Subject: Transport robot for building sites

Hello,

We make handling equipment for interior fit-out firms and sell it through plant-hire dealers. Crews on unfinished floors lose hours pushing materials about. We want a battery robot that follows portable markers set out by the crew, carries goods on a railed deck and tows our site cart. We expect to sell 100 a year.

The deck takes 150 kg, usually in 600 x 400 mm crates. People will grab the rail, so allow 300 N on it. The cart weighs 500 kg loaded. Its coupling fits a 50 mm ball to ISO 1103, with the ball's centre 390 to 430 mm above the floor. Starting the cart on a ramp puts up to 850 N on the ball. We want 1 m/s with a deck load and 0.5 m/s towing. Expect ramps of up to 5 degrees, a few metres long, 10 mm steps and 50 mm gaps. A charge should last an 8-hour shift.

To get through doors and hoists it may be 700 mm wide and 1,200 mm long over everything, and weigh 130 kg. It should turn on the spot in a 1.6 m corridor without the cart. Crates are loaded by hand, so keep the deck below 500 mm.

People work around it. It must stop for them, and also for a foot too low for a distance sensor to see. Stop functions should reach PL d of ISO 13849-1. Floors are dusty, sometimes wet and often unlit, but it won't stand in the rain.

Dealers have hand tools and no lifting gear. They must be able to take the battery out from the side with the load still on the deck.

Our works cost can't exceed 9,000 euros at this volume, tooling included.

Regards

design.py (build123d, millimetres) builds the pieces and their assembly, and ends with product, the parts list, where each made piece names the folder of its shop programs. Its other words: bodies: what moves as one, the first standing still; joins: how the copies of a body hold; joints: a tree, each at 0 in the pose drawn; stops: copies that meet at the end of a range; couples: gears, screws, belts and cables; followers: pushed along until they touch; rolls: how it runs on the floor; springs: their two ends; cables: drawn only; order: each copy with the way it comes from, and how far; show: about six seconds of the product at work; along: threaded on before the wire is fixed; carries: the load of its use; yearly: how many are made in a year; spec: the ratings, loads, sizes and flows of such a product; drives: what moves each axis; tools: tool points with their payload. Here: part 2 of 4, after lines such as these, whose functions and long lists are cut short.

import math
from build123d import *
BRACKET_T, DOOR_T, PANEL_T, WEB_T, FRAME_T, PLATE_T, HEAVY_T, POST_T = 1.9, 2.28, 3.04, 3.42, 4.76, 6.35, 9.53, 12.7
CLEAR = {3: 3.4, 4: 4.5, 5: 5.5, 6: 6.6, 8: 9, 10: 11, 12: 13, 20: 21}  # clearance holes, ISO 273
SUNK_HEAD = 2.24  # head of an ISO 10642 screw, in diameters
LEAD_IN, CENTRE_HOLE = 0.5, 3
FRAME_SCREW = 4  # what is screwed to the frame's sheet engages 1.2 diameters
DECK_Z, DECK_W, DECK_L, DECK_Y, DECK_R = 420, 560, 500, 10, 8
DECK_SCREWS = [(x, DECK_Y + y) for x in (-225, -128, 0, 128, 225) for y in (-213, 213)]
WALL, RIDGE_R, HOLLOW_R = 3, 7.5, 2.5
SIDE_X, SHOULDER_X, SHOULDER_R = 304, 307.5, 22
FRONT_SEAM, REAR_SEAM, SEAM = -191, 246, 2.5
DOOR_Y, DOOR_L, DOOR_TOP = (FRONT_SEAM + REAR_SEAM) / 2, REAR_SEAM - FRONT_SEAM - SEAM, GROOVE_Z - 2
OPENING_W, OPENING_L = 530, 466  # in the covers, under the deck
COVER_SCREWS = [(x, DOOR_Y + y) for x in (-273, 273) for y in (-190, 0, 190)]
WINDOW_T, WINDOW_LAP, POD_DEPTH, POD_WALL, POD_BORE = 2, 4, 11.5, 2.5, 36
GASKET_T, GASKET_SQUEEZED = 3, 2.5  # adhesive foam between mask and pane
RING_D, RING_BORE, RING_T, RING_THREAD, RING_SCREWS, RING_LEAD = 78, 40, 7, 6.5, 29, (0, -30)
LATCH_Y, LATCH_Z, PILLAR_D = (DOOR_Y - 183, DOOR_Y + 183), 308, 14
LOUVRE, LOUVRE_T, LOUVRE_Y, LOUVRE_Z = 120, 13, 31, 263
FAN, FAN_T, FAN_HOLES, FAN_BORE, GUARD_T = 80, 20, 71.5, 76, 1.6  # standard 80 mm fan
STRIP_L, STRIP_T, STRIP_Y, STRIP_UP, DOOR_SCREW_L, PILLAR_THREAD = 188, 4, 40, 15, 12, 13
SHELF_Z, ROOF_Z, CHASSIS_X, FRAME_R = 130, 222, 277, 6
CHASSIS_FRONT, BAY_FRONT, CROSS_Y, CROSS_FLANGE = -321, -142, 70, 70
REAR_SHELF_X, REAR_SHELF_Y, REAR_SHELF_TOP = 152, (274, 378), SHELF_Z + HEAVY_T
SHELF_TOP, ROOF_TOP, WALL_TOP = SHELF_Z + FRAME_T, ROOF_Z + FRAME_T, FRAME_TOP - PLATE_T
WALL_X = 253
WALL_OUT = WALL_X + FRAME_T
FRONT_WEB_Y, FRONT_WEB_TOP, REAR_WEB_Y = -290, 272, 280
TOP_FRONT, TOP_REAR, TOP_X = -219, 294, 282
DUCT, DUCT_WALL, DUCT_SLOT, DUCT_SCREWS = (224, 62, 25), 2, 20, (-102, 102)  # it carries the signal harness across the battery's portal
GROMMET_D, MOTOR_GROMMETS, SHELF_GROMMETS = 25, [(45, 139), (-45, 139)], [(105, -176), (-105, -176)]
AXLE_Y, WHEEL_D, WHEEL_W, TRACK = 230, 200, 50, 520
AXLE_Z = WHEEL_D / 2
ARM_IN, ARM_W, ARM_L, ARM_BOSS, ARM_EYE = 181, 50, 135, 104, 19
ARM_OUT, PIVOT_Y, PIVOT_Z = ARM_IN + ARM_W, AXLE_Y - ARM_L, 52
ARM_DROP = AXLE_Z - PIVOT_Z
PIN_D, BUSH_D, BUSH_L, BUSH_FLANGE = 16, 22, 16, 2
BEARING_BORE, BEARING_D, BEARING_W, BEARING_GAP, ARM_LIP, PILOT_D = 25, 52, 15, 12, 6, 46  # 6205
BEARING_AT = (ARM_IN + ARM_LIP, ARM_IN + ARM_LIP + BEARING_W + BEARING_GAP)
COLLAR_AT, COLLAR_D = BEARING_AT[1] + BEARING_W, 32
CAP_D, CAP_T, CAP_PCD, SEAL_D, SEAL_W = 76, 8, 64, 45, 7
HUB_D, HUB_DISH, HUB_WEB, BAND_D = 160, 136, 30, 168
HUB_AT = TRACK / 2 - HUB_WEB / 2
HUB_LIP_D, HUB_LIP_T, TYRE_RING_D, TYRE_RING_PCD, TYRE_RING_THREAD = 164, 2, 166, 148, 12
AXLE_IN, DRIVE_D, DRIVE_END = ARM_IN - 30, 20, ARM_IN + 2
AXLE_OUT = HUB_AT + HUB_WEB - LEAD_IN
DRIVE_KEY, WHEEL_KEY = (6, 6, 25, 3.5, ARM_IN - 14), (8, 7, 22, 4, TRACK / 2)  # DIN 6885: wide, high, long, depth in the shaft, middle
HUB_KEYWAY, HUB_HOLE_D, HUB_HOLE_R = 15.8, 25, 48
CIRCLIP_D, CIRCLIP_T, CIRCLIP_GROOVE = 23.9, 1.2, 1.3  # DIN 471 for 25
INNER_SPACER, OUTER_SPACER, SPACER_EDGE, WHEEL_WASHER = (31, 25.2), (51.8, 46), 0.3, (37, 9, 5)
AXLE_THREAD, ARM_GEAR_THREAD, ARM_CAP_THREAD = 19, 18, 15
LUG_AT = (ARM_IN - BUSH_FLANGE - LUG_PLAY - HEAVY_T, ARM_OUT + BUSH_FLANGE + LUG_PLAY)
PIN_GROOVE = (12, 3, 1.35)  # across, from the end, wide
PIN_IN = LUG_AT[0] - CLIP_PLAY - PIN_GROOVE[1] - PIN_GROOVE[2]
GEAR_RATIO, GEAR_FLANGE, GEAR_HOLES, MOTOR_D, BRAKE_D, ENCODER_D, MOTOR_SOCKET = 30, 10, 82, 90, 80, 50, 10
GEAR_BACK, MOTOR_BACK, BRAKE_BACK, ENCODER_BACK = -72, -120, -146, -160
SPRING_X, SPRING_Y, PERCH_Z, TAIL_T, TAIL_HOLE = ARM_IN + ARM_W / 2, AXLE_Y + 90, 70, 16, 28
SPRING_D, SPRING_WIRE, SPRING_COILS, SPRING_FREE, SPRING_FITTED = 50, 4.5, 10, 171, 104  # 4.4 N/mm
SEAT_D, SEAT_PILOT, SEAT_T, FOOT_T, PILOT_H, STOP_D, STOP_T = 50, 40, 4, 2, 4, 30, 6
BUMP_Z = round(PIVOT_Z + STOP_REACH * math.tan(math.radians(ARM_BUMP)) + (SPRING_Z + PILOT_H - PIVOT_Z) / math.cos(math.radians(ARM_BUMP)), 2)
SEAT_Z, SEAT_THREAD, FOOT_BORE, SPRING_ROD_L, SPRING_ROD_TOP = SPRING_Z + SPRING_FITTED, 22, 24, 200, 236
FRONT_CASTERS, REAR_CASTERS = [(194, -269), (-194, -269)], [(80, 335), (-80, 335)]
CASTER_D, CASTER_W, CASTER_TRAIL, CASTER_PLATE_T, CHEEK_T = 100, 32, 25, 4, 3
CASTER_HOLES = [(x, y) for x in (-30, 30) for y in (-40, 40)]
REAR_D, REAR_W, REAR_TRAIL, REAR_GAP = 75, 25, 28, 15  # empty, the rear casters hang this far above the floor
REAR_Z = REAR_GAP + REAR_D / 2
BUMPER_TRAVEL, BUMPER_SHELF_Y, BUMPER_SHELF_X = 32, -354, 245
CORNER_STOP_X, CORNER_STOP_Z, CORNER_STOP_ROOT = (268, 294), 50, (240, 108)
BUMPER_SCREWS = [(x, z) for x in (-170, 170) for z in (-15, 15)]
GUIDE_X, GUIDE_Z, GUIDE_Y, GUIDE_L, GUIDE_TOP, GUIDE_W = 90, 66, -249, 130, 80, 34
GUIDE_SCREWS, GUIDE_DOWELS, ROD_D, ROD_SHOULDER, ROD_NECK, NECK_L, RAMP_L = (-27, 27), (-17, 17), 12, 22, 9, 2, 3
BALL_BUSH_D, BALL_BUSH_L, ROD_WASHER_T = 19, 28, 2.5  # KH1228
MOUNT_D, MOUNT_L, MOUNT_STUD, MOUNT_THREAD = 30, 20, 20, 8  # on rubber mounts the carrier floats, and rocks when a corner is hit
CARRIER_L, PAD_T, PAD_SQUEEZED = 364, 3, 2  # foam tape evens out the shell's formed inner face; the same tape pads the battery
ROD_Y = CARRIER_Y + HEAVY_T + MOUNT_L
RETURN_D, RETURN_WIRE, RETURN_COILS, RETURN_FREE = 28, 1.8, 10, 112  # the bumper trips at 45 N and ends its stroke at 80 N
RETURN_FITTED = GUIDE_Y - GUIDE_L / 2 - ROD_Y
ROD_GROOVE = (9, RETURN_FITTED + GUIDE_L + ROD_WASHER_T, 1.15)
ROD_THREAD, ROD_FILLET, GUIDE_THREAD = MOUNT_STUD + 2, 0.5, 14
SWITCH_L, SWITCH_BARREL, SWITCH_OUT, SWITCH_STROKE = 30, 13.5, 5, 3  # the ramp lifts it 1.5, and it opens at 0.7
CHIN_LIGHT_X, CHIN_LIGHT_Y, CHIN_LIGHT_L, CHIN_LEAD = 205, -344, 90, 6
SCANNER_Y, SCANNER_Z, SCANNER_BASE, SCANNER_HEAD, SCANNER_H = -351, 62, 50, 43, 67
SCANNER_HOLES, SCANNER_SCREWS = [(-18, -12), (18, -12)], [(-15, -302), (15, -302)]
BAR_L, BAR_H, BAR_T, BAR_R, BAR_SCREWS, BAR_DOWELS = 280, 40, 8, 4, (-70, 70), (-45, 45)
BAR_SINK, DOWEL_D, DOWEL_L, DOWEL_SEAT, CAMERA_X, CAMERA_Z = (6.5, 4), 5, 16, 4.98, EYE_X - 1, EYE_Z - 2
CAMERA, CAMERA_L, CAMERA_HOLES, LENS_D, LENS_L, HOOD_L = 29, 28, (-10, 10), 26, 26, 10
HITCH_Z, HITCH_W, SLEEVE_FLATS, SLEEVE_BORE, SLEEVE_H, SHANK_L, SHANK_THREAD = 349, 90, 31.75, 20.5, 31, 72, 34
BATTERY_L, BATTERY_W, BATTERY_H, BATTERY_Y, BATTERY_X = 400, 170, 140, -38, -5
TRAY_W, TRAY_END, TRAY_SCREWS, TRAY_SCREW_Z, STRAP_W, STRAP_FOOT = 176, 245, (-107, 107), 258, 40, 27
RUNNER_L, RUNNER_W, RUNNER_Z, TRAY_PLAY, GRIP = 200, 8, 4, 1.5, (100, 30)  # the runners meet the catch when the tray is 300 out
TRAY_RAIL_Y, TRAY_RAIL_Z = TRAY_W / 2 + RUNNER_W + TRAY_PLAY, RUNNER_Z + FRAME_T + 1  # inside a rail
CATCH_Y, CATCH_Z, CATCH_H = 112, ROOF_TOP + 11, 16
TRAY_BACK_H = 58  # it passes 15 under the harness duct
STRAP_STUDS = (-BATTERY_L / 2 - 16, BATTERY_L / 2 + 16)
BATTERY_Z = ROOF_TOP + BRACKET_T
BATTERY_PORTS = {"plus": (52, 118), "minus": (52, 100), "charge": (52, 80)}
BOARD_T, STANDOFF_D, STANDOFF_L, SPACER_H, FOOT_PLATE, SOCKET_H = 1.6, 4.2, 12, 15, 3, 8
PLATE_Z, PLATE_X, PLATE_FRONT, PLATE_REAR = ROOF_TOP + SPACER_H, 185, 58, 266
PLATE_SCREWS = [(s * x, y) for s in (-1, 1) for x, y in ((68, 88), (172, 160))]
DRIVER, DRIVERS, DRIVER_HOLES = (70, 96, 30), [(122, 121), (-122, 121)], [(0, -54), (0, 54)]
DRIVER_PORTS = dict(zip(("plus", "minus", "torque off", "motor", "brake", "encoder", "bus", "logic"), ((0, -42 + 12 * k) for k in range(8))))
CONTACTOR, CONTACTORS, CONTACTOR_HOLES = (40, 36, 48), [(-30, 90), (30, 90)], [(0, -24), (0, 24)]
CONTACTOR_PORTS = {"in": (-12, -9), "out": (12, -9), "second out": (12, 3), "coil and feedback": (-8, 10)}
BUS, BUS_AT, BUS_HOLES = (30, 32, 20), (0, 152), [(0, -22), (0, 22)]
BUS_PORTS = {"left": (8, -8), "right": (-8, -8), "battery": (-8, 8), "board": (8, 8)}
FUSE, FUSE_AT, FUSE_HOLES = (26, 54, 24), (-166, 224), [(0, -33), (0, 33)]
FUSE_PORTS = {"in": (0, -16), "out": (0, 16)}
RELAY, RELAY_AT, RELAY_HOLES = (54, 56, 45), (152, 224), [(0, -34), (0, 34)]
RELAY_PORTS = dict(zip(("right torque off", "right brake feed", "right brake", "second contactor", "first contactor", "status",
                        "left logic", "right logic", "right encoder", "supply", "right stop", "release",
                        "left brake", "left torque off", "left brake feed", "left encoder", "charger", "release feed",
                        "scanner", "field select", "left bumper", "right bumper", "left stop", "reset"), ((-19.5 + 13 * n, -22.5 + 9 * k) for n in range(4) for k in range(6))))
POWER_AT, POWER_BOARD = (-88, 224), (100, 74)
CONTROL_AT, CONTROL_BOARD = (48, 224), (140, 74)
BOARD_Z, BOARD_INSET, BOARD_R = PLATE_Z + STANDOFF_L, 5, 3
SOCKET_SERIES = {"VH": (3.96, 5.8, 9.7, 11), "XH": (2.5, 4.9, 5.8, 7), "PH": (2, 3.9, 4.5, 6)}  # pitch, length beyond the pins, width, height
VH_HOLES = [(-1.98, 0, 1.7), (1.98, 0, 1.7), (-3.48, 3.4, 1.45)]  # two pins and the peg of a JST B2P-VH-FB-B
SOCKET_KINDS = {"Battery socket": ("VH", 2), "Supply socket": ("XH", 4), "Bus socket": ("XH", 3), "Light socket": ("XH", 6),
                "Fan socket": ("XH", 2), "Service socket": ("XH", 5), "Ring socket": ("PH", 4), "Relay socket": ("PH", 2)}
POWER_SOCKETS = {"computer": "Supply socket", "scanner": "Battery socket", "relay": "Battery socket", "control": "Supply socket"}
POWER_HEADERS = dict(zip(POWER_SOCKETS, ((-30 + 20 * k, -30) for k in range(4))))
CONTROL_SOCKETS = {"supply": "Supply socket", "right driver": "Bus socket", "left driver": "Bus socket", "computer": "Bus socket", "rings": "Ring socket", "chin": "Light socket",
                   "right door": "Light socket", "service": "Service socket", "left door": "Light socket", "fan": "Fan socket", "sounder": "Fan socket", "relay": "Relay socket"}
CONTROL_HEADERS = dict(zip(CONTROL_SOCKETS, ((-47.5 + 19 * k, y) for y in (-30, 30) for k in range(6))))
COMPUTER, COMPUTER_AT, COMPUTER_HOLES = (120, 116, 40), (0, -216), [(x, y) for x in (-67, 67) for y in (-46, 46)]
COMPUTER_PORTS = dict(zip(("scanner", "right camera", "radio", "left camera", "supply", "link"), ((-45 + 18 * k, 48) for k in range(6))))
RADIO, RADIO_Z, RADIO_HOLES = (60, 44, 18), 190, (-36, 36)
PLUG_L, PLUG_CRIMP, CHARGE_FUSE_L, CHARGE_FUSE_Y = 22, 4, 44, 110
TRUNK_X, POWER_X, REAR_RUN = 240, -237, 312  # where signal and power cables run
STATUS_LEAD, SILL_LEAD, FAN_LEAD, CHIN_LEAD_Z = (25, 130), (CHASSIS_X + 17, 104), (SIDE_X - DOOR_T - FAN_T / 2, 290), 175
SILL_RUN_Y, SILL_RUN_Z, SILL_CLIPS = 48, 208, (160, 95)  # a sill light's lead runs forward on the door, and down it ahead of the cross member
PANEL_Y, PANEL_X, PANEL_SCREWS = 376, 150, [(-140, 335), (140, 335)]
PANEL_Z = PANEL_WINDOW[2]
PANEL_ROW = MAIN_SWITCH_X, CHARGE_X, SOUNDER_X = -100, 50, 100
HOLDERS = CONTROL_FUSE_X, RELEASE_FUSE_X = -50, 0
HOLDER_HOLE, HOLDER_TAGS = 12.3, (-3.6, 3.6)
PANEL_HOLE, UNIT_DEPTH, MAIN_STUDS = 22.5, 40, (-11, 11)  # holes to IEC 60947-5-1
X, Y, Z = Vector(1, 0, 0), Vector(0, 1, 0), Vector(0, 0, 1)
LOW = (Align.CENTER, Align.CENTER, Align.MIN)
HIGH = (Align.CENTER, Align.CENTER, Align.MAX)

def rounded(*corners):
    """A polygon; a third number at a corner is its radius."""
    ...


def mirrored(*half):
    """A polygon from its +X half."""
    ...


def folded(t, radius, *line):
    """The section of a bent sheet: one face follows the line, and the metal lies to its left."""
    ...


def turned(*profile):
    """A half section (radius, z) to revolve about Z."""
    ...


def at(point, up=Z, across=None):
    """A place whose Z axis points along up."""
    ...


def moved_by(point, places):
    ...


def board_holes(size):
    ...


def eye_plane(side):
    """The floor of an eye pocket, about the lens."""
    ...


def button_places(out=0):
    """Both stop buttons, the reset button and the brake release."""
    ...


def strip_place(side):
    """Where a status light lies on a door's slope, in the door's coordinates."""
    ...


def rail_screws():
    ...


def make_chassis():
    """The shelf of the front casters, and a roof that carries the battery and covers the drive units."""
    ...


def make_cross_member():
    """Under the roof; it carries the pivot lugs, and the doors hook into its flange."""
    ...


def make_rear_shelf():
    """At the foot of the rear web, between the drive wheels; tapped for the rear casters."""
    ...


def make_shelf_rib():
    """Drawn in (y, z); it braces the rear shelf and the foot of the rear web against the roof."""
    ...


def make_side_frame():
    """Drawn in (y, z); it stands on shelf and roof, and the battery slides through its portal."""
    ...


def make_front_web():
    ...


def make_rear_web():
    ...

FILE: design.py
def make_top_plate():
    neck = OPENING_W / 2 - 3
    with BuildPart() as plate:
        with BuildSketch():
            add(mirrored((neck, TOP_FRONT, 5), (neck, FRONT_SEAM + 5, 4), (TOP_X, FRONT_SEAM + 5, 5), (TOP_X, TOP_REAR, 15)))
            with Locations((0, DECK_Y)):
                RectangleRounded(440, 390, 25, mode=Mode.SUBTRACT)
            for d, places in ((10, rail_screws()), (6, DECK_SCREWS), (3, COVER_SCREWS)):
                with Locations(*places):
                    Circle(d / 2, mode=Mode.SUBTRACT)
        extrude(amount=PLATE_T)
    return plate.part


def make_pivot_lug():
    """It is also the gusset between cross member and roof."""
    back, r, top = CROSS_Y - PIVOT_Y, 20, ROOF_Z - PIVOT_Z
    with BuildPart() as lug:
        with BuildSketch():
            add(rounded((back, -r, r - 1), (r, -r, r - 1), (r + 8, top), (back + 6, top), (back, top - 6)))
            Circle(PIN_D / 2, mode=Mode.SUBTRACT)
        extrude(amount=HEAVY_T)
    return lug.part


# Drive unit and suspension. Z runs outward along the axle.


def arm_outline():
    """The left arm about its axle: tail, boss and pivot eye."""
    tail, half, perch, nose = SPRING_Y - AXLE_Y + SEAT_D / 2 + 1, ARM_BOSS / 2, PERCH_Z - AXLE_Z, -ARM_L - ARM_EYE
    return rounded((tail, perch + TAIL_T / 2, 3), (half, perch + TAIL_T / 2, 12), (half, half, 10), (-half, half, 10), (-half - 20, -8, 20),
                   (nose, ARM_EYE - ARM_DROP - 3, ARM_EYE - 2), (nose, -ARM_EYE - ARM_DROP, ARM_EYE - 2), (-ARM_L + ARM_EYE, -ARM_EYE - ARM_DROP, 20), (-half - 20, -half, 20),
                   (half, -half, 10), (half + 14, perch - TAIL_T / 2, 12), (tail, perch - TAIL_T / 2, 3))


def gear_holes():
    return [(sx * GEAR_HOLES / 2, sy * GEAR_HOLES / 2) for sx in (1, -1) for sy in (1, -1)]


def cap_holes():
    return [(CAP_PCD / 2 * math.cos(a), CAP_PCD / 2 * math.sin(a)) for a in (k * math.pi / 2 for k in range(4))]


def make_left_swing_arm():
    with BuildPart() as arm:
        extrude(arm_outline(), ARM_W)
        with Locations((0, 0, ARM_W)):
            CounterBoreHole(PILOT_D / 2, BEARING_D / 2, ARM_W - ARM_LIP)  # H7 for two 6205 bearings, which slide in and are held by the cap
        with Locations((-ARM_L, -ARM_DROP)):
            Hole(BUSH_D / 2)
        mouths = [e for e in arm.edges().filter_by(GeomType.CIRCLE) if e.is_closed and abs(e.center().Z - ARM_LIP) > 1]
        chamfer(mouths, LEAD_IN)
        with Locations(*gear_holes()):
            Cylinder(4, ARM_GEAR_THREAD, align=LOW, mode=Mode.SUBTRACT)
        with Locations(*[(x, y, ARM_W) for x, y in cap_holes()]):
            Hole(2.5, ARM_CAP_THREAD)
        with Locations(at((SPRING_Y - AXLE_Y, 0, ARM_W / 2), Y)):
            Hole(TAIL_HOLE / 2)
    return arm.part


def make_right_swing_arm():
    with BuildPart() as arm:
        add(make_left_swing_arm())
        mirror(about=Plane.XZ, mode=Mode.REPLACE)
    return arm.part


def axle_profile():
    """From the inner end: the seat in the gearhead, the k6 bearing seat with its DIN 471 groove, the seal collar and the wheel seat."""
    drive, seat, wheel, collar, c = DRIVE_D / 2 - 0.01, BEARING_BORE / 2 + 0.005, BEARING_BORE / 2 - 0.01, COLLAR_D / 2, LEAD_IN
    steps = [(drive - c, AXLE_IN), (drive, AXLE_IN + c), (drive, DRIVE_END), (seat - c, DRIVE_END), (seat, DRIVE_END + c), (seat, COLLAR_AT), (collar, COLLAR_AT),
             (collar, HUB_AT - 2), (collar - 1, HUB_AT), (wheel, HUB_AT), (wheel, AXLE_OUT - c), (wheel - c, AXLE_OUT)]
    return [(r, z - AXLE_IN) for r, z in steps]


def make_axle():
    length = AXLE_OUT - AXLE_IN
    with BuildPart() as axle:
        revolve(turned((0, 0), *axle_profile(), (0, length)), Axis.Z)
        with BuildSketch(Plane.XY.offset(BEARING_AT[0] - AXLE_IN)):
            Circle(COLLAR_D / 2)
            Circle(CIRCLIP_D / 2, mode=Mode.SUBTRACT)
        extrude(amount=-CIRCLIP_GROOVE, mode=Mode.SUBTRACT)
        for d, (wide, _, long, depth, middle) in ((DRIVE_D, DRIVE_KEY), (BEARING_BORE, WHEEL_KEY)):
            with BuildSketch(Plane((d / 2 - depth, 0, middle - AXLE_IN), Z, X)):
                SlotOverall(long, wide)
            extrude(amount=depth, mode=Mode.SUBTRACT)
        with Locations((0, 0, length)):
            Hole(4, AXLE_THREAD)
    return axle.part


def ring(outside, bore, length, edge=0):
    with BuildPart() as part:
        Cylinder(outside / 2, length, align=LOW)
        Hole(bore / 2)
        if edge:
            chamfer(part.edges().filter_by(GeomType.CIRCLE), edge)
    return part.part


def make_inner_spacer():
    return ring(*INNER_SPACER, BEARING_GAP, SPACER_EDGE)


def make_outer_spacer():
    return ring(*OUTER_SPACER, BEARING_GAP, SPACER_EDGE)


def make_wheel_washer():
    return ring(*WHEEL_WASHER, LEAD_IN)


def cap_profile():
    """Outside and bore, from the spigot that holds the outer bearing."""
    spigot, reach, c = BEARING_D / 2 - 0.03, ARM_OUT - COLLAR_AT, LEAD_IN
    outside = [(spigot - c, 0), (spigot, c), (spigot, reach), (CAP_D / 2, reach), (CAP_D / 2, reach + CAP_T - 1), (CAP_D / 2 - 1, reach + CAP_T)]
    bore = [(SEAL_D / 2 + c, 0), (SEAL_D / 2, c), (SEAL_D / 2, SEAL_W + 1), (COLLAR_D / 2 + 2, SEAL_W + 1), (COLLAR_D / 2 + 2, reach + CAP_T)]
    return outside, bore


def make_bearing_cap():
    outside, bore = cap_profile()
    with BuildPart() as cap:
        revolve(turned(*outside, *bore[::-1]), Axis.Z)
        with Locations(*cap_holes()):
            Hole(CLEAR[5] / 2)
    return cap.part


def hub_profile():
    """Outside, inner dish and outer dish; the rim is knurled and 0.08 tight in the tyre's band, which stops on the lip at Z = 0."""
    rim, lip, dish, seat, step, c = HUB_D / 2 + 0.04, HUB_LIP_D / 2, HUB_DISH / 2, BEARING_BORE / 2, (WHEEL_W - HUB_WEB) / 2, LEAD_IN
    outside = [(lip - c, -HUB_LIP_T), (lip, c - HUB_LIP_T), (lip, 0), (rim, 0), (rim, WHEEL_W - 1), (rim - 1, WHEEL_W)]
    floor = [(dish, step), (seat + c, step), (seat, step + c)]
    inner = [(dish + 1, -HUB_LIP_T), (dish, 1 - HUB_LIP_T), *floor]
    outer = [(r, WHEEL_W - z) for r, z in [(dish + 1, 0), (dish, 1), *floor]]
    return outside, inner, outer


def tyre_ring_holes():
    return [(place.position.X, place.position.Y) for place in PolarLocations(TYRE_RING_PCD / 2, 6).local_locations]


def make_wheel_hub():
    outside, inner, outer = hub_profile()
    with BuildPart() as hub:
        revolve(turned(*outside, *outer, *inner[::-1]), Axis.Z)
        Box(HUB_KEYWAY, WHEEL_KEY[0], WHEEL_W, align=(Align.MIN, Align.CENTER, Align.MIN), mode=Mode.SUBTRACT)
        with PolarLocations(HUB_HOLE_R, 6, 30):
            Hole(HUB_HOLE_D / 2)
        with Locations(*[(x, y, WHEEL_W) for x, y in tyre_ring_holes()]):
            Hole(2.5, TYRE_RING_THREAD)
    return hub.part


def make_tyre_ring():
    """Keeps the tyre's band against the hub's lip."""
    with BuildPart() as keeper:
        with BuildSketch():
            Circle(TYRE_RING_D / 2)
            Circle(HUB_DISH / 2, mode=Mode.SUBTRACT)
            with Locations(*tyre_ring_holes()):
                Circle(CLEAR[5] / 2, mode=Mode.SUBTRACT)
        extrude(amount=PANEL_T)
    return keeper.part


def pin_profile():
    """From the clip end; the journal is 0.04 under the bushes."""
    r, head = PIN_D / 2 - 0.02, LUG_AT[1] + HEAVY_T - PIN_IN
    return [(r - 1, 0), (r, 1), (r, head), (11, head), (11, head + 4 - LEAD_IN), (11 - LEAD_IN, head + 4)]


def make_pivot_pin():
    profile = pin_profile()
    with BuildPart() as pin:
        revolve(turned((0, 0), *profile, (0, profile[-1][1])), Axis.Z)
        with BuildSketch(Plane.XY.offset(PIN_GROOVE[1])):  # for a DIN 6799 clip
            Circle(PIN_D)
            Circle(PIN_GROOVE[0] / 2, mode=Mode.SUBTRACT)
        extrude(amount=PIN_GROOVE[2], mode=Mode.SUBTRACT)
        Cone(CENTRE_HOLE / 2, 0, CENTRE_HOLE / 2 * math.sqrt(3), align=LOW, mode=Mode.SUBTRACT)
    return pin.part


def seat_profile():
    """From the tip of the spigot that carries the bump stop."""
    length, c = SEAT_Z - BUMP_Z - STOP_T, LEAD_IN
    return [(STOP_D / 2 - c, 0), (STOP_D / 2, c), (STOP_D / 2, length - 10), (SEAT_PILOT / 2, length - 6), (SEAT_PILOT / 2, length),
            (SEAT_D / 2, length), (SEAT_D / 2, length + SEAT_T - c), (SEAT_D / 2 - c, length + SEAT_T)]


def make_spring_seat():
    """Screwed up or down its rod, it sets the gap to the bump stop."""
    profile = seat_profile()
    with BuildPart() as seat:
        revolve(turned((6, 0), *profile, (6, profile[-1][1])), Axis.Z)
        Cylinder(CLEAR[12] / 2, profile[-1][1] - SEAT_THREAD, align=LOW, mode=Mode.SUBTRACT)
    return seat.part


def foot_profile():
    """From the underside of the arm's tail; the stem is 0.08 tight in it."""
    stem, top, c = TAIL_HOLE / 2 + 0.04, TAIL_T + FOOT_T, LEAD_IN
    return [(stem - c, 0), (stem, c), (stem, TAIL_T), (SEAT_D / 2, TAIL_T), (SEAT_D / 2, top), (SEAT_PILOT / 2, top),
            (SEAT_PILOT / 2, top + PILOT_H - 1), (SEAT_PILOT / 2 - 1, top + PILOT_H)]


def make_spring_foot():
    profile = foot_profile()
    with BuildPart() as foot:
        revolve(turned((FOOT_BORE / 2, 0), *profile, (FOOT_BORE / 2, profile[-1][1])), Axis.Z)
    return foot.part


def make_stop_ring():
    """It grips the M12 rod."""
    return ring(STOP_D, 11.6, STOP_T)


def make_wheel_spring():
    return ring(SPRING_D, SPRING_D - 2 * SPRING_WIRE, SPRING_FITTED)


# Bumper guides


def make_bumper_carrier():
    with BuildPart() as carrier:
        with BuildSketch():
            RectangleRounded(CARRIER_L, 44, 4)
            with Locations(*BUMPER_SCREWS):
                Circle(1.5, mode=Mode.SUBTRACT)
        extrude(amount=-HEAVY_T)
        with Locations((-GUIDE_X, 0), (GUIDE_X, 0)):
            CounterSinkHole(CLEAR[8] / 2, 8 * SUNK_HEAD / 2, HEAVY_T, 90)
    return carrier.part


def make_corner_stop():
    """Drawn in (x, z); it hangs under the chassis behind the bumper's tail, outside the caster's swing."""
    (inner, outer), (root, neck) = CORNER_STOP_X, CORNER_STOP_ROOT
    with BuildPart() as stop:
        with BuildSketch():
            add(rounded((root, SHELF_Z), (root, neck + 8), (inner, neck - 12, 6), (inner, CORNER_STOP_Z, 4), (outer, CORNER_STOP_Z, 4), (outer, neck, 6), (CHASSIS_X - 6, SHELF_Z)))
        extrude(amount=PLATE_T / 2, both=True)
    return stop.part


def rod_profile(stock=0):
    """From the mount: the shoulder that ends the stroke, the h6 journal, and the neck whose ramp works the switch."""
    big, r, neck, c = ROD_SHOULDER / 2, ROD_D / 2 - 0.005 + stock, ROD_NECK / 2, LEAD_IN
    stop, middle, flat, end = RETURN_FITTED - BUMPER_TRAVEL, GUIDE_Y - ROD_Y, NECK_L / 2, ROD_GROOVE[1] + 6
    return [(big - c, 0), (big, c), (big, stop), (r, stop), (r, middle - flat - RAMP_L), (neck, middle - flat), (neck, middle + flat), (r, middle + flat + RAMP_L), (r, end - 1), (r - 1, end)]


def make_guide_rod():
    profile = rod_profile()
    with BuildPart() as rod:
        revolve(turned((0, 0), *profile[:3], (*profile[3], ROD_FILLET), *profile[4:], (0, profile[-1][1])), Axis.Z)
        with BuildSketch(Plane.XY.offset(ROD_GROOVE[1])):  # for a DIN 6799 clip
            Circle(ROD_D)
            Circle(ROD_GROOVE[0] / 2, mode=Mode.SUBTRACT)
        extrude(amount=ROD_GROOVE[2], mode=Mode.SUBTRACT)
        Cylinder(4, ROD_THREAD, align=LOW, mode=Mode.SUBTRACT)
    return rod.part


def guide_outline():
    """The block from the side, about the rod's axis, and its window."""
    top = SHELF_Z - GUIDE_Z
    return mirrored((GUIDE_L / 2, -15, 2), (GUIDE_L / 2, 15, 6), (GUIDE_TOP / 2, top, 2)), mirrored((28, 18, 8), (28, top - 22, 8))


def make_guide_block():
    """The rod runs along X, and the switch is screwed into the face at +Z."""
    outline, window = guide_outline()
    with BuildPart() as block:
        extrude(outline, GUIDE_W / 2, both=True)
        extrude(window, GUIDE_W / 2, both=True, mode=Mode.SUBTRACT)
        with Locations(at((0, 0, 0), X)):
            Hole(BALL_BUSH_D / 2)
        with Locations((0, 0, GUIDE_W / 2)):
            Hole(4, GUIDE_W / 2)
        with Locations(*[at((x, SHELF_Z - GUIDE_Z, 0), Y) for x in GUIDE_SCREWS]):
            Hole(3, GUIDE_THREAD)
        with Locations(*[at((x, SHELF_Z - GUIDE_Z, 0), Y) for x in GUIDE_DOWELS]):
            Hole(DOWEL_SEAT / 2, 25)
    return block.part


def make_return_spring():
    return ring(RETURN_D, RETURN_D - 2 * RETURN_WIRE, RETURN_FITTED)


# Sensor mounts, battery tray and panels


def make_scanner_bracket():
    web = SCANNER_Y + SCANNER_BASE / 2 + 4
    with BuildPart() as bracket:
        with BuildSketch(Plane.YZ):
            add(folded(DOOR_T, 2.5, (SCANNER_SCREWS[0][1] + 10, SHELF_Z), (web, SHELF_Z), (web, SCANNER_Z), (SCANNER_Y - SCANNER_BASE / 2, SCANNER_Z)))
        extrude(amount=SCANNER_BASE / 2, both=True)
        for d, z, places in ((CLEAR[FRAME_SCREW], SHELF_Z, SCANNER_SCREWS), (CLEAR[3], SCANNER_Z, moved_by((0, SCANNER_Y), SCANNER_HOLES))):
            with Locations(*[(x, y, z) for x, y in places]):
                Hole(d / 2, DOOR_T)
    return bracket.part


def camera_screws():
    return [(s * CAMERA_X + x, 0) for s in (1, -1) for x in CAMERA_HOLES]


def make_camera_bar():
    """Its back, at Z = 0, lies on the front web."""
    with BuildPart() as bar:
        with BuildSketch():
            RectangleRounded(BAR_L, BAR_H, BAR_R)
        extrude(amount=-BAR_T)
        with Locations(*camera_screws()):
            CounterBoreHole(CLEAR[3] / 2, BAR_SINK[0] / 2, BAR_SINK[1])
        for d, places in ((CLEAR[FRAME_SCREW], BAR_SCREWS), (DOWEL_SEAT, BAR_DOWELS)):
            with Locations(*[(x, 0) for x in places]):
                Hole(d / 2)
    return bar.part


def make_battery_tray():
    """Its origin is under the middle of the battery."""
    half = TRAY_W / 2
    with BuildPart() as tray:
        with BuildSketch(Plane.YZ.offset(-WALL_OUT - BATTERY_X)):
            add(folded(BRACKET_T, 2, (-half, 30), (-half, 0), (half, 0), (half, 30)))
        extrude(amount=WALL_OUT + TRAY_END)
        with Locations(*[(x, 0) for x in STRAP_STUDS]):
            Hole(2.5)
    return tray.part


def make_tray_front():
    """The first grip; its ears stand above the catch."""
    low, ear, half = ROOF_TOP + 0.5 - TRAY_SCREW_Z, CATCH_Z + CATCH_H / 2 + 2 - TRAY_SCREW_Z, TRAY_SCREWS[1] + 10
    with BuildPart() as front:
        with BuildSketch():
            add(mirrored((TRAY_W / 2, low, 2), (TRAY_W / 2, ear, 3), (half, ear, 3), (half, 14, 6), (70, 50, 10)))
            with Locations((0, 20)):
                SlotOverall(*GRIP, mode=Mode.SUBTRACT)
            with Locations(*[(y, 0) for y in TRAY_SCREWS]):
                Circle(CLEAR[FRAME_SCREW] / 2, mode=Mode.SUBTRACT)
        extrude(amount=WEB_T)
    return front.part


def make_tray_back():
    """The second grip."""
    with BuildPart() as back:
        with BuildSketch():
            add(mirrored((TRAY_W / 2, 0.5, 2), (TRAY_W / 2, 32, 6), (60, TRAY_BACK_H, 10)))
            with Locations((0, TRAY_BACK_H - 12 - GRIP[1] / 2)):
                SlotOverall(*GRIP, mode=Mode.SUBTRACT)
        extrude(amount=WEB_T)
    return back.part


def make_tray_runner():
    """On the tray's wall at its far end; the taper finds the portal's notch."""
    with BuildPart() as runner:
        with BuildSketch():
            Polygon((-RUNNER_L, 0), (0, 0), (0, 3), (-20, RUNNER_W), (-RUNNER_L, RUNNER_W), align=None)
        extrude(amount=FRAME_T / 2, both=True)
    return runner.part


def make_tray_rail():
    """On the roof, from portal to portal; it guides a runner and holds it down."""
    with BuildPart() as rail:
        with BuildSketch(Plane.YZ):
            add(folded(BRACKET_T, 2, (TRAY_W / 2 + TRAY_PLAY, TRAY_RAIL_Z), (TRAY_RAIL_Y, TRAY_RAIL_Z), (TRAY_RAIL_Y, 0)))
        extrude(amount=WALL_X, both=True)
    return rail.part


def make_tray_catch():
    """Clamped across the portal's notch, it stops the runner; with its thumb screw loosened it swings up, and the tray comes out."""
    with BuildPart() as catch:
        with BuildSketch():
            with Locations((TRAY_W / 2 + TRAY_PLAY - CATCH_Y, 0)):
                RectangleRounded(31, CATCH_H, 3, align=(Align.MIN, Align.CENTER))
            Circle(CLEAR[FRAME_SCREW] / 2, mode=Mode.SUBTRACT)
        extrude(amount=FRAME_T)
    return catch.part


def make_battery_strap():
    leg, top = BATTERY_L / 2 + 1, BATTERY_H + PAD_SQUEEZED
    with BuildPart() as strap:
        with BuildSketch(Plane.XZ):
            add(folded(BRACKET_T, 2, (-leg - STRAP_FOOT, 0), (-leg, 0), (-leg, top), (leg, top), (leg, 0), (leg + STRAP_FOOT, 0)))
        extrude(amount=STRAP_W / 2, both=True)
        with Locations(*[(x, 0) for x in STRAP_STUDS]):
            Hole(CLEAR[5] / 2)
    return strap.part


def unit_screws():
    units = [(p, DRIVER_HOLES) for p in DRIVERS] + [(p, CONTACTOR_HOLES) for p in CONTACTORS]
    return [p for place, holes in units + [(BUS_AT, BUS_HOLES), (FUSE_AT, FUSE_HOLES), (RELAY_AT, RELAY_HOLES)] for p in moved_by(place, holes)]


def standoffs():
    return moved_by(POWER_AT, board_holes(POWER_BOARD)) + moved_by(CONTROL_AT, board_holes(CONTROL_BOARD))

def make_electronics_plate():
    """It is also the drivers' heat sink."""
    with BuildPart() as plate:
        with BuildSketch():
            add(mirrored((PLATE_X, PLATE_FRONT, 6), (PLATE_X, PLATE_REAR, 6)))
            for d, places in ((CLEAR[FRAME_SCREW], PLATE_SCREWS), (GROMMET_D, MOTOR_GROMMETS), (4, unit_screws()), (STANDOFF_D, standoffs())):
                with Locations(*places):
                    Circle(d / 2, mode=Mode.SUBTRACT)
        extrude(amount=FRAME_T)
    return plate.part


def make_rear_panel():
    with BuildPart() as panel:
        with BuildSketch(Plane.YZ):
            add(folded(DOOR_T, 2.5, (PANEL_SCREWS[0][1] - 12, REAR_SHELF_TOP), (PANEL_Y, REAR_SHELF_TOP), (PANEL_Y, PANEL_Z + 40)))
        extrude(amount=PANEL_X, both=True)
        with Locations(*PANEL_SCREWS):
            Hole(CLEAR[FRAME_SCREW] / 2)
        with Locations(*[at((x, PANEL_Y, PANEL_Z), Y) for x in PANEL_ROW]):
            Hole(PANEL_HOLE / 2, DOOR_T + 1)
        with Locations(*[at((x, PANEL_Y, PANEL_Z), Y) for x in HOLDERS]):
            Hole(HOLDER_HOLE / 2, DOOR_T + 1)
    return panel.part


def bare_board(size, *holes):
    with BuildPart() as board:
        with BuildSketch():
            RectangleRounded(*size, BOARD_R)
            with Locations(*board_holes(size)):
                Circle(1.6, mode=Mode.SUBTRACT)
            for x, y, d in holes:
                with Locations((x, y)):
                    Circle(d / 2, mode=Mode.SUBTRACT)
        extrude(amount=BOARD_T)
    return board.part


def make_control_board():
    return bare_board(CONTROL_BOARD)


def make_power_board():
    large = [POWER_HEADERS[name] for name, kind in POWER_SOCKETS.items() if kind == "Battery socket"]
    return bare_board(POWER_BOARD, *[(x + a, y + b, d) for x, y in large for a, b, d in VH_HOLES])


# Bought units


def make_gearhead_case():
    with BuildPart() as case:
        with BuildSketch():
            RectangleRounded(100, 100, 8)
            with Locations(*gear_holes()):
                Circle(CLEAR[8] / 2, mode=Mode.SUBTRACT)
        extrude(amount=-GEAR_FLANGE)
        Cylinder(MOTOR_D / 2, -GEAR_BACK, align=HIGH)
        Cylinder(PILOT_D / 2 - 0.02, 3, align=LOW)
        revolve(turned((0, 3), (18.1, 3), (18.1, -36), (38, -36), (38, -66), (6.1, -66), (6.1, GEAR_BACK), (0, GEAR_BACK)), Axis.Z, mode=Mode.SUBTRACT)
    return case.part


def make_gearhead_output():
    """The planet carrier with its hollow, keyed shaft."""
    bottom = AXLE_IN - ARM_IN - 2
    with BuildPart() as output:
        revolve(turned((0, bottom), (DRIVE_D / 2, bottom), (DRIVE_D / 2, -1), (18, -1), (18, -36.2), (36, -36.2), (36, -65.8), (6.5, -65.8), (6.5, -46), (0, -46)), Axis.Z)
        Box(DRIVE_D / 2 + 2.8, DRIVE_KEY[0], -bottom, align=(Align.MIN, Align.CENTER, Align.MAX), mode=Mode.SUBTRACT)
    return output.part


def make_motor_rotor():
    """Sun pinion, magnets, brake disc and encoder disc on one shaft."""
    with BuildPart() as rotor:
        with Locations((0, 0, -48)):
            Cylinder(6, -48 - ENCODER_BACK - 4, align=HIGH)
        for d, z, length in ((50, GEAR_BACK - 6, 36), (56, MOTOR_BACK - 16, 4), (30, BRAKE_BACK - 5, 1)):
            with Locations((0, 0, z)):
                Cylinder(d / 2, length, align=HIGH)
    return rotor.part


def motor_part(d, front, back, room, socket):
    """A round housing on the motor's shaft, with a room (diameter, from, to) inside and a socket toward -X."""
    with BuildPart() as part:
        with Locations((0, 0, front)):
            Cylinder(d / 2, front - back, align=HIGH)
        chamfer(part.edges().group_by(Axis.Z)[0], 1.5)
        with Locations((0, 0, (front + back) / 2)):
            Box(d / 2 + MOTOR_SOCKET, socket + 4, socket, align=(Align.MAX, Align.CENTER, Align.CENTER))
        with Locations((0, 0, front)):
            Hole(6.1, front - max(back, ENCODER_BACK + 2))
        with Locations((0, 0, room[1])):
            Hole(room[0] / 2, room[1] - room[2])
    return part.part


def make_motor_stator():
    return motor_part(MOTOR_D, GEAR_BACK, MOTOR_BACK, (51, GEAR_BACK - 5.8, MOTOR_BACK + 5.8), 20)


def make_motor_brake():
    return motor_part(BRAKE_D, MOTOR_BACK, BRAKE_BACK, (58, MOTOR_BACK - 15.8, MOTOR_BACK - 20.2), 12)


def make_motor_encoder():
    return motor_part(ENCODER_D, BRAKE_BACK, ENCODER_BACK, (34, BRAKE_BACK - 3, BRAKE_BACK - 8), 9)


def make_tyre():
    with BuildPart() as tyre:
        revolve(turned((BAND_D / 2, 0), (WHEEL_D / 2, 0, 6), (WHEEL_D / 2, WHEEL_W, 6), (BAND_D / 2, WHEEL_W)), Axis.Z)
    return tyre.part


def make_caster_plate():
    with BuildPart() as plate:
        with BuildSketch():
            RectangleRounded(85, 100, 10)
            with Locations(*CASTER_HOLES):
                Circle(CLEAR[8] / 2, mode=Mode.SUBTRACT)
        extrude(amount=-CASTER_PLATE_T)
        revolve(turned((0, 0), (34, 0), (34, -13, 3), (8, -13), (8, -21.2), (14, -21.2), (14, -25), (0, -25)), Axis.Z)
    return plate.part


def caster_fork(width, trail, axle_z):
    """Two cheeks under a swivel ring, and a pin through them; the origin is on top of the caster's plate."""
    inside, z = width / 2 + 3, axle_z - SHELF_Z
    cheek = rounded((-26, -16), (-20, -40, 15), (trail - 6, z - 14, 10), (trail + 16, z - 10, 10), (26, -16))
    with BuildPart() as fork:
        extrude(Plane.YZ.offset(inside) * cheek, CHEEK_T)
        mirror(about=Plane.YZ)
        with Locations((0, 0, -13.1)):
            Cylinder(35, 8, align=HIGH)
        Hole(8.1, 22)
        with Locations(at((0, trail, z), X)):
            Cylinder(5, 2 * inside + 2)
        with Locations(*[at((s * (inside + CHEEK_T), trail, z), s * X) for s in (1, -1)]):
            Cylinder(7, 3, align=LOW)
    return fork.part


def make_caster_fork():
    return caster_fork(CASTER_W, CASTER_TRAIL, CASTER_D / 2)


def make_rear_caster_fork():
    return caster_fork(REAR_W, REAR_TRAIL, REAR_Z)


def caster_wheel(d, width):
    r, half, hub = d / 2, width / 2, 2.8
    side = [(5.05, half + hub), (12, half + hub), (14, 6), (r - 16, 6), (r - 13, half), (r, half, 6)]
    with BuildPart() as wheel:
        revolve(turned(*side, *[(x, -z, *rest) for x, z, *rest in side[::-1]]), Axis.Z)
    return wheel.part


def make_bumper_mount():
    """Rubber between two steel discs: one is tapped, and the other, at Z = 0, has a stud."""
    r, waist = MOUNT_D / 2, MOUNT_D / 2 - 1
    with BuildPart() as mount:
        revolve(turned((0, MOUNT_STUD), (3.5, MOUNT_STUD), (4, MOUNT_STUD - 0.5), (4, 0), (r, 0), (r, -2), (waist, -4), (waist, 4 - MOUNT_L), (r, 2 - MOUNT_L), (r, -MOUNT_L),
                       (4, -MOUNT_L), (4, MOUNT_THREAD - MOUNT_L), (0, MOUNT_THREAD - MOUNT_L)), Axis.Z)
    return mount.part


def make_switch_body():
    """A plunger switch with an M8 barrel, set by screwing it in and locked by a nut; its origin is under the hexagon, and the plunger points to -Z."""
    with BuildPart() as body:
        with BuildSketch():
            RegularPolygon(6.5, 6, major_radius=False)
        extrude(amount=5)
        Cylinder(6, SWITCH_L, align=LOW)
        Cylinder(4, SWITCH_BARREL, align=HIGH)
        revolve(turned((0, -SWITCH_BARREL), (2.05, -SWITCH_BARREL), (2.05, 2), (3.1, 2), (3.1, 4 + SWITCH_STROKE), (0, 4 + SWITCH_STROKE)), Axis.Z, mode=Mode.SUBTRACT)
    return body.part


def make_switch_plunger():
    tip = ROD_NECK / 2 - GUIDE_W / 2 - SWITCH_OUT
    with BuildPart() as plunger:
        with Locations((0, 0, 2)):
            Cylinder(2, -tip, align=HIGH)
            Cylinder(3, 2, align=LOW)
        with Locations((0, 0, tip + 2)):
            Sphere(2)
    return plunger.part


def make_ring_light():
    with BuildPart() as light:
        add(ring(RING_D, RING_BORE, RING_T))
        with Locations((-RING_SCREWS, 0), (RING_SCREWS, 0)):
            Cylinder(1.5, RING_THREAD, align=LOW, mode=Mode.SUBTRACT)
        with BuildPart(mode=Mode.PRIVATE) as lamp:
            Cylinder(3.2, 3.4, align=LOW)
            fillet(lamp.edges().group_by(Axis.Z)[-1], 2.4)
        with Locations((0, 0, RING_T)):
            for radius, count in ((25, 18), (34, 24)):
                with PolarLocations(radius, count):
                    add(lamp.part)
    return light.part


def make_camera():
    """Its back is at Z = 0; the socket is on the side at +Y."""
    with BuildPart() as camera:
        Box(CAMERA, CAMERA, CAMERA_L, align=LOW)
        chamfer(camera.edges().filter_by(Axis.Z), 1.5)
        Cylinder(LENS_D / 2, CAMERA_L + LENS_L, align=LOW)
        with Locations((0, 0, CAMERA_L + LENS_L)):
            Hole(LENS_D / 2 - 3, 2)
        with Locations((0, CAMERA / 2, CAMERA_L / 2)):
            Box(14, 12, 8)
        with Locations(*[(x, 0) for x in CAMERA_HOLES]):
            Cylinder(1.5, 7, align=LOW, mode=Mode.SUBTRACT)
    return camera.part


def make_scanner():
    with BuildPart() as scanner:
        Box(SCANNER_BASE, SCANNER_BASE, 30, align=LOW)
        fillet(scanner.edges().filter_by(Axis.Z), 4)
        Cylinder(SCANNER_HEAD / 2, SCANNER_H, align=LOW)
        fillet(scanner.edges().group_by(Axis.Z)[-1], 3)
        with Locations(*SCANNER_HOLES):
            Cylinder(1.5, 7, align=LOW, mode=Mode.SUBTRACT)
    return scanner.part


def make_strip(length, width):
    with BuildPart() as strip:
        Box(length, width, STRIP_T, align=LOW)
        fillet(strip.edges().group_by(Axis.Z)[-1], 1.5)
    return strip.part


def make_fan():
    with BuildPart() as fan:
        with BuildSketch():
            RectangleRounded(FAN, FAN, 4)
            Circle(FAN_BORE / 2, mode=Mode.SUBTRACT)
            with GridLocations(FAN_HOLES, FAN_HOLES, 2, 2):
                Circle(2.15, mode=Mode.SUBTRACT)
        extrude(amount=FAN_T)
        Cylinder(16, FAN_T - 2, align=LOW)
        with PolarLocations(26, 4, 45):
            Box(26, 4, 2, align=LOW)
        with Locations((0, 0, FAN_T / 2 + 1)):
            with PolarLocations(25, 7):
                Box(22, 15, 1.2, rotation=(35, 0, 0))
    return fan.part


def make_fan_guard():
    with BuildPart() as guard:
        with BuildSketch():
            for r in range(FAN_BORE // 2, 0, -7):
                Circle(r + GUARD_T / 2)
                Circle(r - GUARD_T / 2, mode=Mode.SUBTRACT)
            for angle in (45, -45):
                Rectangle(FAN_HOLES * math.sqrt(2), 2 * GUARD_T, angle)
            with GridLocations(FAN_HOLES, FAN_HOLES, 2, 2):
                Circle(4)
                Circle(2.15, mode=Mode.SUBTRACT)
        extrude(amount=GUARD_T)
    return guard.part


def flanged_unit(size, holes, ports, socket, foot=FOOT_PLATE):
    """A housing on a foot plate with M4 holes; its sockets stand on top."""
    reach = [max(size[k] / 2, *(abs(h[k]) + 6 for h in holes)) for k in (0, 1)]
    with BuildPart() as unit:
        Box(*size, align=LOW)
        fillet(unit.edges().filter_by(Axis.Z), 3)
        Box(2 * reach[0], 2 * reach[1], foot, align=LOW)
        with Locations(*holes):
            Hole(CLEAR[4] / 2)
        with Locations(*[(x, y, size[2]) for x, y in ports.values()]):
            Box(*socket, SOCKET_H, align=LOW)
    return unit.part


def make_motor_driver():
    with BuildPart() as driver:
        add(flanged_unit(DRIVER, DRIVER_HOLES, DRIVER_PORTS, (18, 10)))
        with Locations(*[(s * x, 0, DRIVER[2]) for s in (1, -1) for x in (17, 23, 29)]):
            Box(2.5, DRIVER[1] - 10, 6, align=LOW)
    return driver.part


def make_contactor():
    return flanged_unit(CONTACTOR, CONTACTOR_HOLES, CONTACTOR_PORTS, (11, 10))


def make_minus_bus():
    return flanged_unit(BUS, BUS_HOLES, BUS_PORTS, (9, 10))


def make_fuse_holder():
    return flanged_unit(FUSE, FUSE_HOLES, FUSE_PORTS, (12, 12))


def make_safety_relay():
    return flanged_unit(RELAY, RELAY_HOLES, RELAY_PORTS, (9, 7))


def make_computer():
    with BuildPart() as computer:
        add(flanged_unit(COMPUTER, COMPUTER_HOLES, COMPUTER_PORTS, (14, 10)))
        with Locations((0, -10, COMPUTER[2])):
            with GridLocations(9, 0, 13, 1):
                Box(3, COMPUTER[1] - 28, 12, align=LOW)
    return computer.part


def make_radio():
    with BuildPart() as radio:
        add(flanged_unit(RADIO, [(x, 0) for x in RADIO_HOLES], {"link": (0, -8)}, (14, 10)))
        with Locations(at((15, 8, RADIO[2]), Z)):
            Cylinder(4, 45, align=LOW)
    return radio.part


def make_battery():
    with BuildPart() as battery:
        Box(BATTERY_L, BATTERY_W, BATTERY_H, align=LOW)
        fillet(battery.edges(), 4)
        with Locations(*[(-BATTERY_L / 2, y, z) for y, z in BATTERY_PORTS.values()]):
            Box(2 * SOCKET_H, 16, 14)
    return battery.part


def make_bumper_tape():
    with BuildPart() as tape:
        Box(CARRIER_L - 4, 40, PAD_T, align=LOW)
        with Locations(*BUMPER_SCREWS):
            Hole(CLEAR[3] / 2)
    return tape.part


def make_battery_pad():
    with BuildPart() as pad:
        Box(BATTERY_L - 20, STRAP_W, PAD_T, align=HIGH)
    return pad.part


def panel_unit(*head):
    """A 22 mm panel unit that is put in from the front; Z = 0 is the panel's face."""
    with BuildPart() as unit:
        revolve(turned((0, -UNIT_DEPTH), (10, -UNIT_DEPTH), (10, -14), (11, -14), (11, 0), *head), Axis.Z)
    return unit.part


def make_stop_button():
    return panel_unit((15, 0), (15, 8), (10, 8), (10, 16), (20, 16, 1), (20, 28, 7), (0, 28))


def make_reset_button():
    return panel_unit((14.5, 0), (14.5, 8, 1.5), (11, 8), (11, 10, 1), (0, 10))


def make_sounder():
    with BuildPart() as sounder:
        add(panel_unit((15, 0), (15, 12, 2), (0, 12)))
        with Locations((0, 0, 12)):
            with PolarLocations(7, 6):
                Hole(1.5, 4)
    return sounder.part


def make_release_switch():
    """A push button, sunk in a collar so that nothing leaning on it holds it in."""
    return panel_unit((14.5, 0), (14.5, 14, 1), (12, 14), (12, 8), (11, 8), (11, 10, 1), (0, 10))


def make_charge_socket():
    """Plus, minus and pilot are female contacts, sunk in the insulator."""
    with BuildPart() as socket:
        add(panel_unit((15, 0), (15, 4, 1), (11, 4), (11, 12), (0, 12)))
        with Locations((0, 0, 12)):
            with PolarLocations(5, 3, 90):
                Hole(1.8, 14)
    return socket.part


def make_socket_cap():
    with BuildPart() as cap:
        revolve(turned((11, 4), (13, 4), (13, 14, 1.5), (0, 14), (0, 12), (11, 12)), Axis.Z)
    return cap.part


def make_charge_fuse():
    """An in-line holder about the lead's line; its lid is at -X."""
    with BuildPart() as holder:
        Box(14, 14, CHARGE_FUSE_L)
        Box(13, 10, 24, align=(Align.MAX, Align.CENTER, Align.CENTER))
        with Locations((0, 0, CHARGE_FUSE_L / 2), at((0, 0, -CHARGE_FUSE_L / 2), -Z)):
            Hole(3.5, CHARGE_FUSE_L / 2 - PLUG_CRIMP)
    return holder.part


def make_main_switch():
    """It is put in from behind, and its key stands out through the nut."""
    with BuildPart() as switch:
        with Locations((0, 0, -DOOR_T)):
            Box(44, 44, UNIT_DEPTH - DOOR_T - SOCKET_H, align=HIGH)
            fillet(switch.edges().filter_by(Axis.Z), 6)
            Cylinder(11, 12 + DOOR_T, align=LOW)
        with Locations((0, 0, 12)):
            Box(5, 19, 18, align=LOW)
        with Locations(*[(x, 0, -UNIT_DEPTH) for x in MAIN_STUDS]):
            Cylinder(5, SOCKET_H, align=LOW)
    return switch.part


def make_panel_fuse():
    """A panel holder for a 5 x 20 fuse, whose cap is undone from outside."""
    with BuildPart() as holder:
        revolve(turned((0, 6 - UNIT_DEPTH), (5.4, 6 - UNIT_DEPTH), (5.4, -12), (6, -12), (6, 0), (7.5, 0), (7.5, 3), (6, 3), (6, 14, 1), (0, 14)), Axis.Z)
        with Locations(*[(0, y, -UNIT_DEPTH) for y in HOLDER_TAGS]):
            Box(4.8, 0.8, 6, align=LOW)
    return holder.part


def make_lead_plug():
    """A latching plug and socket in a lead, about the lead's line."""
    with BuildPart() as plug:
        Box(8, 6, PLUG_L)
        Box(9.5, 7.5, PLUG_L / 2, align=LOW)
        with Locations((0, 0, PLUG_L / 2), at((0, 0, -PLUG_L / 2), -Z)):
            Hole(1.5, PLUG_L / 2 - PLUG_CRIMP)
    return plug.part


def make_header(series, poles):
    """The shroud of a keyed socket."""
    pitch, beyond, wide, high = SOCKET_SERIES[series]
    span = pitch * (poles - 1)
    with BuildPart() as header:
        Box(span + beyond, wide, high, align=LOW)
        with Locations((0, 0, 2)):
            Box(span + beyond - 1.2, wide - 1.2, high, align=LOW, mode=Mode.SUBTRACT)
        with Locations((0, -wide / 2, 3)):
            Box(span, 2, high, align=LOW, mode=Mode.SUBTRACT)
    return header.part


def make_grommet():
    with BuildPart() as grommet:
        r, under = GROMMET_D / 2, -FRAME_T
        revolve(turned((r - 2, under - 2), (r, under - 2), (r + 0.8, under), (r, under), (r, 0), (r + 2.5, 0), (r + 2.5, 1.5), (r - 2, 1.5)), Axis.Z)
    return grommet.part


def cable_loop(long, high, wide, wall):
    """A loop on an adhesive pad at Z = 0; the leads run along X."""
    with BuildPart() as clamp:
        with BuildSketch(Plane.YZ):
            RectangleRounded(long, high, 2.5 * wall, align=(Align.CENTER, Align.MIN))
            offset(amount=-wall, mode=Mode.SUBTRACT)
        extrude(amount=wide / 2, both=True)
        Box(2 * wide, max(long, 2 * wide), wall, align=LOW)
    return clamp.part


def make_harness_duct():
    """Its back is at Z = 0; the leads run along X, and are laid in through the slot."""
    long, wide, deep = DUCT
    with BuildPart() as duct:
        with BuildSketch(Plane.YZ):
            RectangleRounded(wide, deep, 3, align=(Align.CENTER, Align.MIN))
            offset(amount=-DUCT_WALL, mode=Mode.SUBTRACT)
            with Locations((0, deep)):
                Rectangle(DUCT_SLOT, deep, mode=Mode.SUBTRACT)
        extrude(amount=long / 2, both=True)
        with Locations(*[(x, 0) for x in DUCT_SCREWS]):
            Hole(CLEAR[FRAME_SCREW] / 2)
    return duct.part


# Standard parts


def make_screw(d, length, head_d, head_h, key, edge=0.1):
    """A socket screw; edge rounds its head, as a part of the head's height."""
    with BuildPart() as screw:
        revolve(turned((0, -length), (d / 2 - 0.5, -length), (d / 2, 0.5 - length), (d / 2, 0), (head_d / 2, 0), (head_d / 2, head_h, edge * head_h), (0, head_h)), Axis.Z)
        with BuildSketch(Plane.XY.offset(head_h)):
            RegularPolygon(key / 2, 6, major_radius=False)
        extrude(amount=-0.55 * head_h, mode=Mode.SUBTRACT)
    return screw.part


def cap_screw(d, length):  # ISO 4762
    return make_screw(d, length, {3: 5.5, 4: 7, 5: 8.5, 6: 10, 8: 13, 10: 16}[d], d, {3: 2.5, 4: 3, 5: 4, 6: 5, 8: 6, 10: 8}[d])


def button_screw(d, length):  # ISO 7380
    return make_screw(d, length, 1.9 * d, 0.55 * d, {3: 2, 4: 2.5, 5: 3}[d], 0.8)


def sunk_screw(d, length):  # ISO 10642
    head = d * SUNK_HEAD / 2
    with BuildPart() as screw:
        revolve(turned((0, -length), (d / 2 - 0.5, -length), (d / 2, 0.5 - length), (d / 2, d / 2 - head), (head, 0), (0, 0)), Axis.Z)
        with BuildSketch():
            RegularPolygon({3: 2, 6: 4, 8: 5}[d] / 2, 6, major_radius=False)
        extrude(amount=-0.4 * d, mode=Mode.SUBTRACT)
    return screw.part


def make_fan_screw():
    with BuildPart() as screw:
        revolve(turned((0, -32), (0.35, -32), (1.75, -29.2), (1.75, 0), (3.3, 0), (3.3, 2.9, 1.2), (0, 2.9)), Axis.Z)
    return screw.part


def make_door_screw():
    with BuildPart() as screw:
        revolve(turned((0, -DOOR_SCREW_L), (2, -DOOR_SCREW_L), (2.5, 0.5 - DOOR_SCREW_L), (2.5, 0), (9, 0), (9, 2, 0.5), (7, 2), (7, 7, 1.5), (0, 7)), Axis.Z)
        with Locations((0, 0, 7)):
            Box(2, 16, 2.5, align=HIGH, mode=Mode.SUBTRACT)
    return screw.part


def make_thumb_screw():  # DIN 464
    with BuildPart() as screw:
        revolve(turned((0, -10), (1.5, -10), (2, -9.5), (2, 0), (4, 0), (4, 6), (8, 6, 0.5), (8, 9.5, 0.5), (0, 9.5)), Axis.Z)
    return screw.part


def nut(d, flats, height, collar=0):
    with BuildPart() as part:
        with BuildSketch():
            RegularPolygon(flats / 2, 6, major_radius=False)
        extrude(amount=height)
        if collar:
            Cylinder(0.45 * flats, height + collar, align=LOW)
        Hole(d / 2)
    return part.part


def rod(d, length, align=LOW):
    with BuildPart() as part:
        Cylinder(d / 2, length, align=align)
        chamfer(part.edges().filter_by(GeomType.CIRCLE), LEAD_IN)
    return part.part


def open_ring(outside, groove, thick, gap):
    """A retaining ring whose opening looks to +X."""
    with BuildPart() as clip:
        add(ring(outside, groove, thick))
        Box(outside, gap, thick, align=(Align.MIN, Align.CENTER, Align.MIN), mode=Mode.SUBTRACT)
    return clip.part


def flanged_bush(bore, outside, flange):
    """Its origin is under the flange; the seat is 0.04 tight."""
    r, length = outside / 2 + 0.02, BUSH_L - BUSH_FLANGE
    with BuildPart() as bush:
        revolve(turned((bore / 2, -length), (r - LEAD_IN, -length), (r, LEAD_IN - length), (r, 0), (flange / 2, 0), (flange / 2, BUSH_FLANGE), (bore / 2, BUSH_FLANGE)), Axis.Z)
    return bush.part


def key(wide, high, long, *_):
    with BuildPart() as part:
        with BuildSketch():
            SlotOverall(long, wide)
        extrude(amount=high)
    return part.part


# Places

SIDES = (1, -1)  # of a pair, copy 1 is the left one


def on_axle(side, out, x=0, y=0):
    return at((side * out, AXLE_Y, AXLE_Z), side * X) * Pos(x, y)


def on_spring_rod(side, z):
    return Pos(side * SPRING_X, SPRING_Y, z)


def on_guide(side, y, way=Y):
    return at((side * GUIDE_X, y, GUIDE_Z), way)


def on_door(side):
    return at((side * SIDE_X, DOOR_Y, 0), Z, side * X)


def behind_window(side, depth=0):
    return eye_plane(side).offset(-WALL - GASKET_SQUEEZED - WINDOW_T - depth).location


def on_panel(x, out=0):
    return at((x, PANEL_Y + out, PANEL_Z), Y)


def switch_place(side):
    return at((side * (GUIDE_X - GUIDE_W / 2 - SWITCH_OUT), GUIDE_Y, GUIDE_Z), -side * X)


def key_place(side, shaft_d, size):
    return on_axle(side, size[4]) * at((shaft_d / 2 - size[3], 0, 0), X, Z)


def headers(kind):
    """The board sockets of one kind, each as its board and its place."""
    boards = ("Control board-1", CONTROL_AT, CONTROL_SOCKETS, CONTROL_HEADERS), ("Power board-1", POWER_AT, POWER_SOCKETS, POWER_HEADERS)
    return [(board, *moved_by(middle, [places[name]])) for board, middle, kinds, places in boards for name in kinds if kinds[name] == kind]


def lead_plugs():
    """Where the leads of doors and covers are parted: status light, sill light, ring light and chin light of each side, then the fan and the rear cover's buttons."""
    plugs = []
    for s in SIDES:
        status = (on_door(s) * strip_place(s) * Pos(0, 0, -STATUS_LEAD[0])).position
        plugs += [Pos(status.X, STATUS_LEAD[1], LATCH_Z), Pos(s * SILL_LEAD[0], SILL_LEAD[1], ROOF_Z + 26),
                  behind_window(s, POD_DEPTH + 32) * Pos(RING_LEAD), at((s * CHIN_LIGHT_X, FRONT_WEB_Y - 20, CHIN_LEAD_Z), Y)]
    return plugs + [at((FAN_LEAD[0], LOUVRE_Y + FAN / 2 + 15, FAN_LEAD[1]), Y)] + button_places(-UNIT_DEPTH - PLUG_L)


def sill_clips(side):
    door, inward = side * (SIDE_X - DOOR_T), -side * X
    return [at((door, SILL_RUN_Y + 20, SILL_RUN_Z), inward), *[at((door, SILL_RUN_Y, z), inward, Z) for z in SILL_CLIPS]]


def charge_fuse_place():
    return at((POWER_X, CHARGE_FUSE_Y, BATTERY_Z + BATTERY_PORTS["charge"][1]), Y)


def each(shape, places):
    return [(place if isinstance(place, Location) else Pos(*place)) * shape for place in places]


def level(z, places, up=Z):
    return [at((x, y, z), up) for x, y in places]


def board_sockets(kind):
    return each(make_header(*SOCKET_KINDS[kind]), level(BOARD_Z + BOARD_T, [place for _, place in headers(kind)]))


if __name__ == "__main__":
    door_in, fan_in = SIDE_X - DOOR_T, SIDE_X - DOOR_T - FAN_T
    bearings = [on_axle(s, out) for s in SIDES for out in BEARING_AT]
    motors = [on_axle(s, ARM_IN) for s in SIDES]
    cameras = [at((s * CAMERA_X, FRONT_WEB_Y - BAR_T, CAMERA_Z), -Y) for s in SIDES]
    guide_ends = (GUIDE_Y - GUIDE_L / 2, -Y), (GUIDE_Y + GUIDE_L / 2, Y)
    ball_foot, caster_plate, panel_fuse = HITCH_Z - HEAVY_T - 3, make_caster_plate(), make_panel_fuse()
    assembly = Compound(children=[
        make_chassis(),  # Chassis-1
        make_cross_member(),  # Cross member-1
        Pos(0, 0, SHELF_Z) * make_rear_shelf(),  # Rear shelf-1
        *each(make_shelf_rib(), [at((x, 0, 0), X) for x, _ in REAR_CASTERS]),  # Shelf rib
        *each(make_side_frame(), [at((x, 0, 0), X) for x in (WALL_X, -WALL_OUT)]),  # Side frame
        at((0, FRONT_WEB_Y, 0), -Y) * make_front_web(),  # Front web-1
        at((0, REAR_WEB_Y, 0), -Y) * make_rear_web(),  # Rear web-1
        Pos(0, 0, WALL_TOP) * make_top_plate(),  # Top plate-1
        *each(make_pivot_lug(), [at((s * (x + HEAVY_T / 2) - HEAVY_T / 2, PIVOT_Y, PIVOT_Z), X) for s in SIDES for x in LUG_AT]),  # Pivot lug
        *each(make_tray_rail(), [at((0, BATTERY_Y, ROOF_TOP), Z, s * X) for s in SIDES]),  # Tray rail
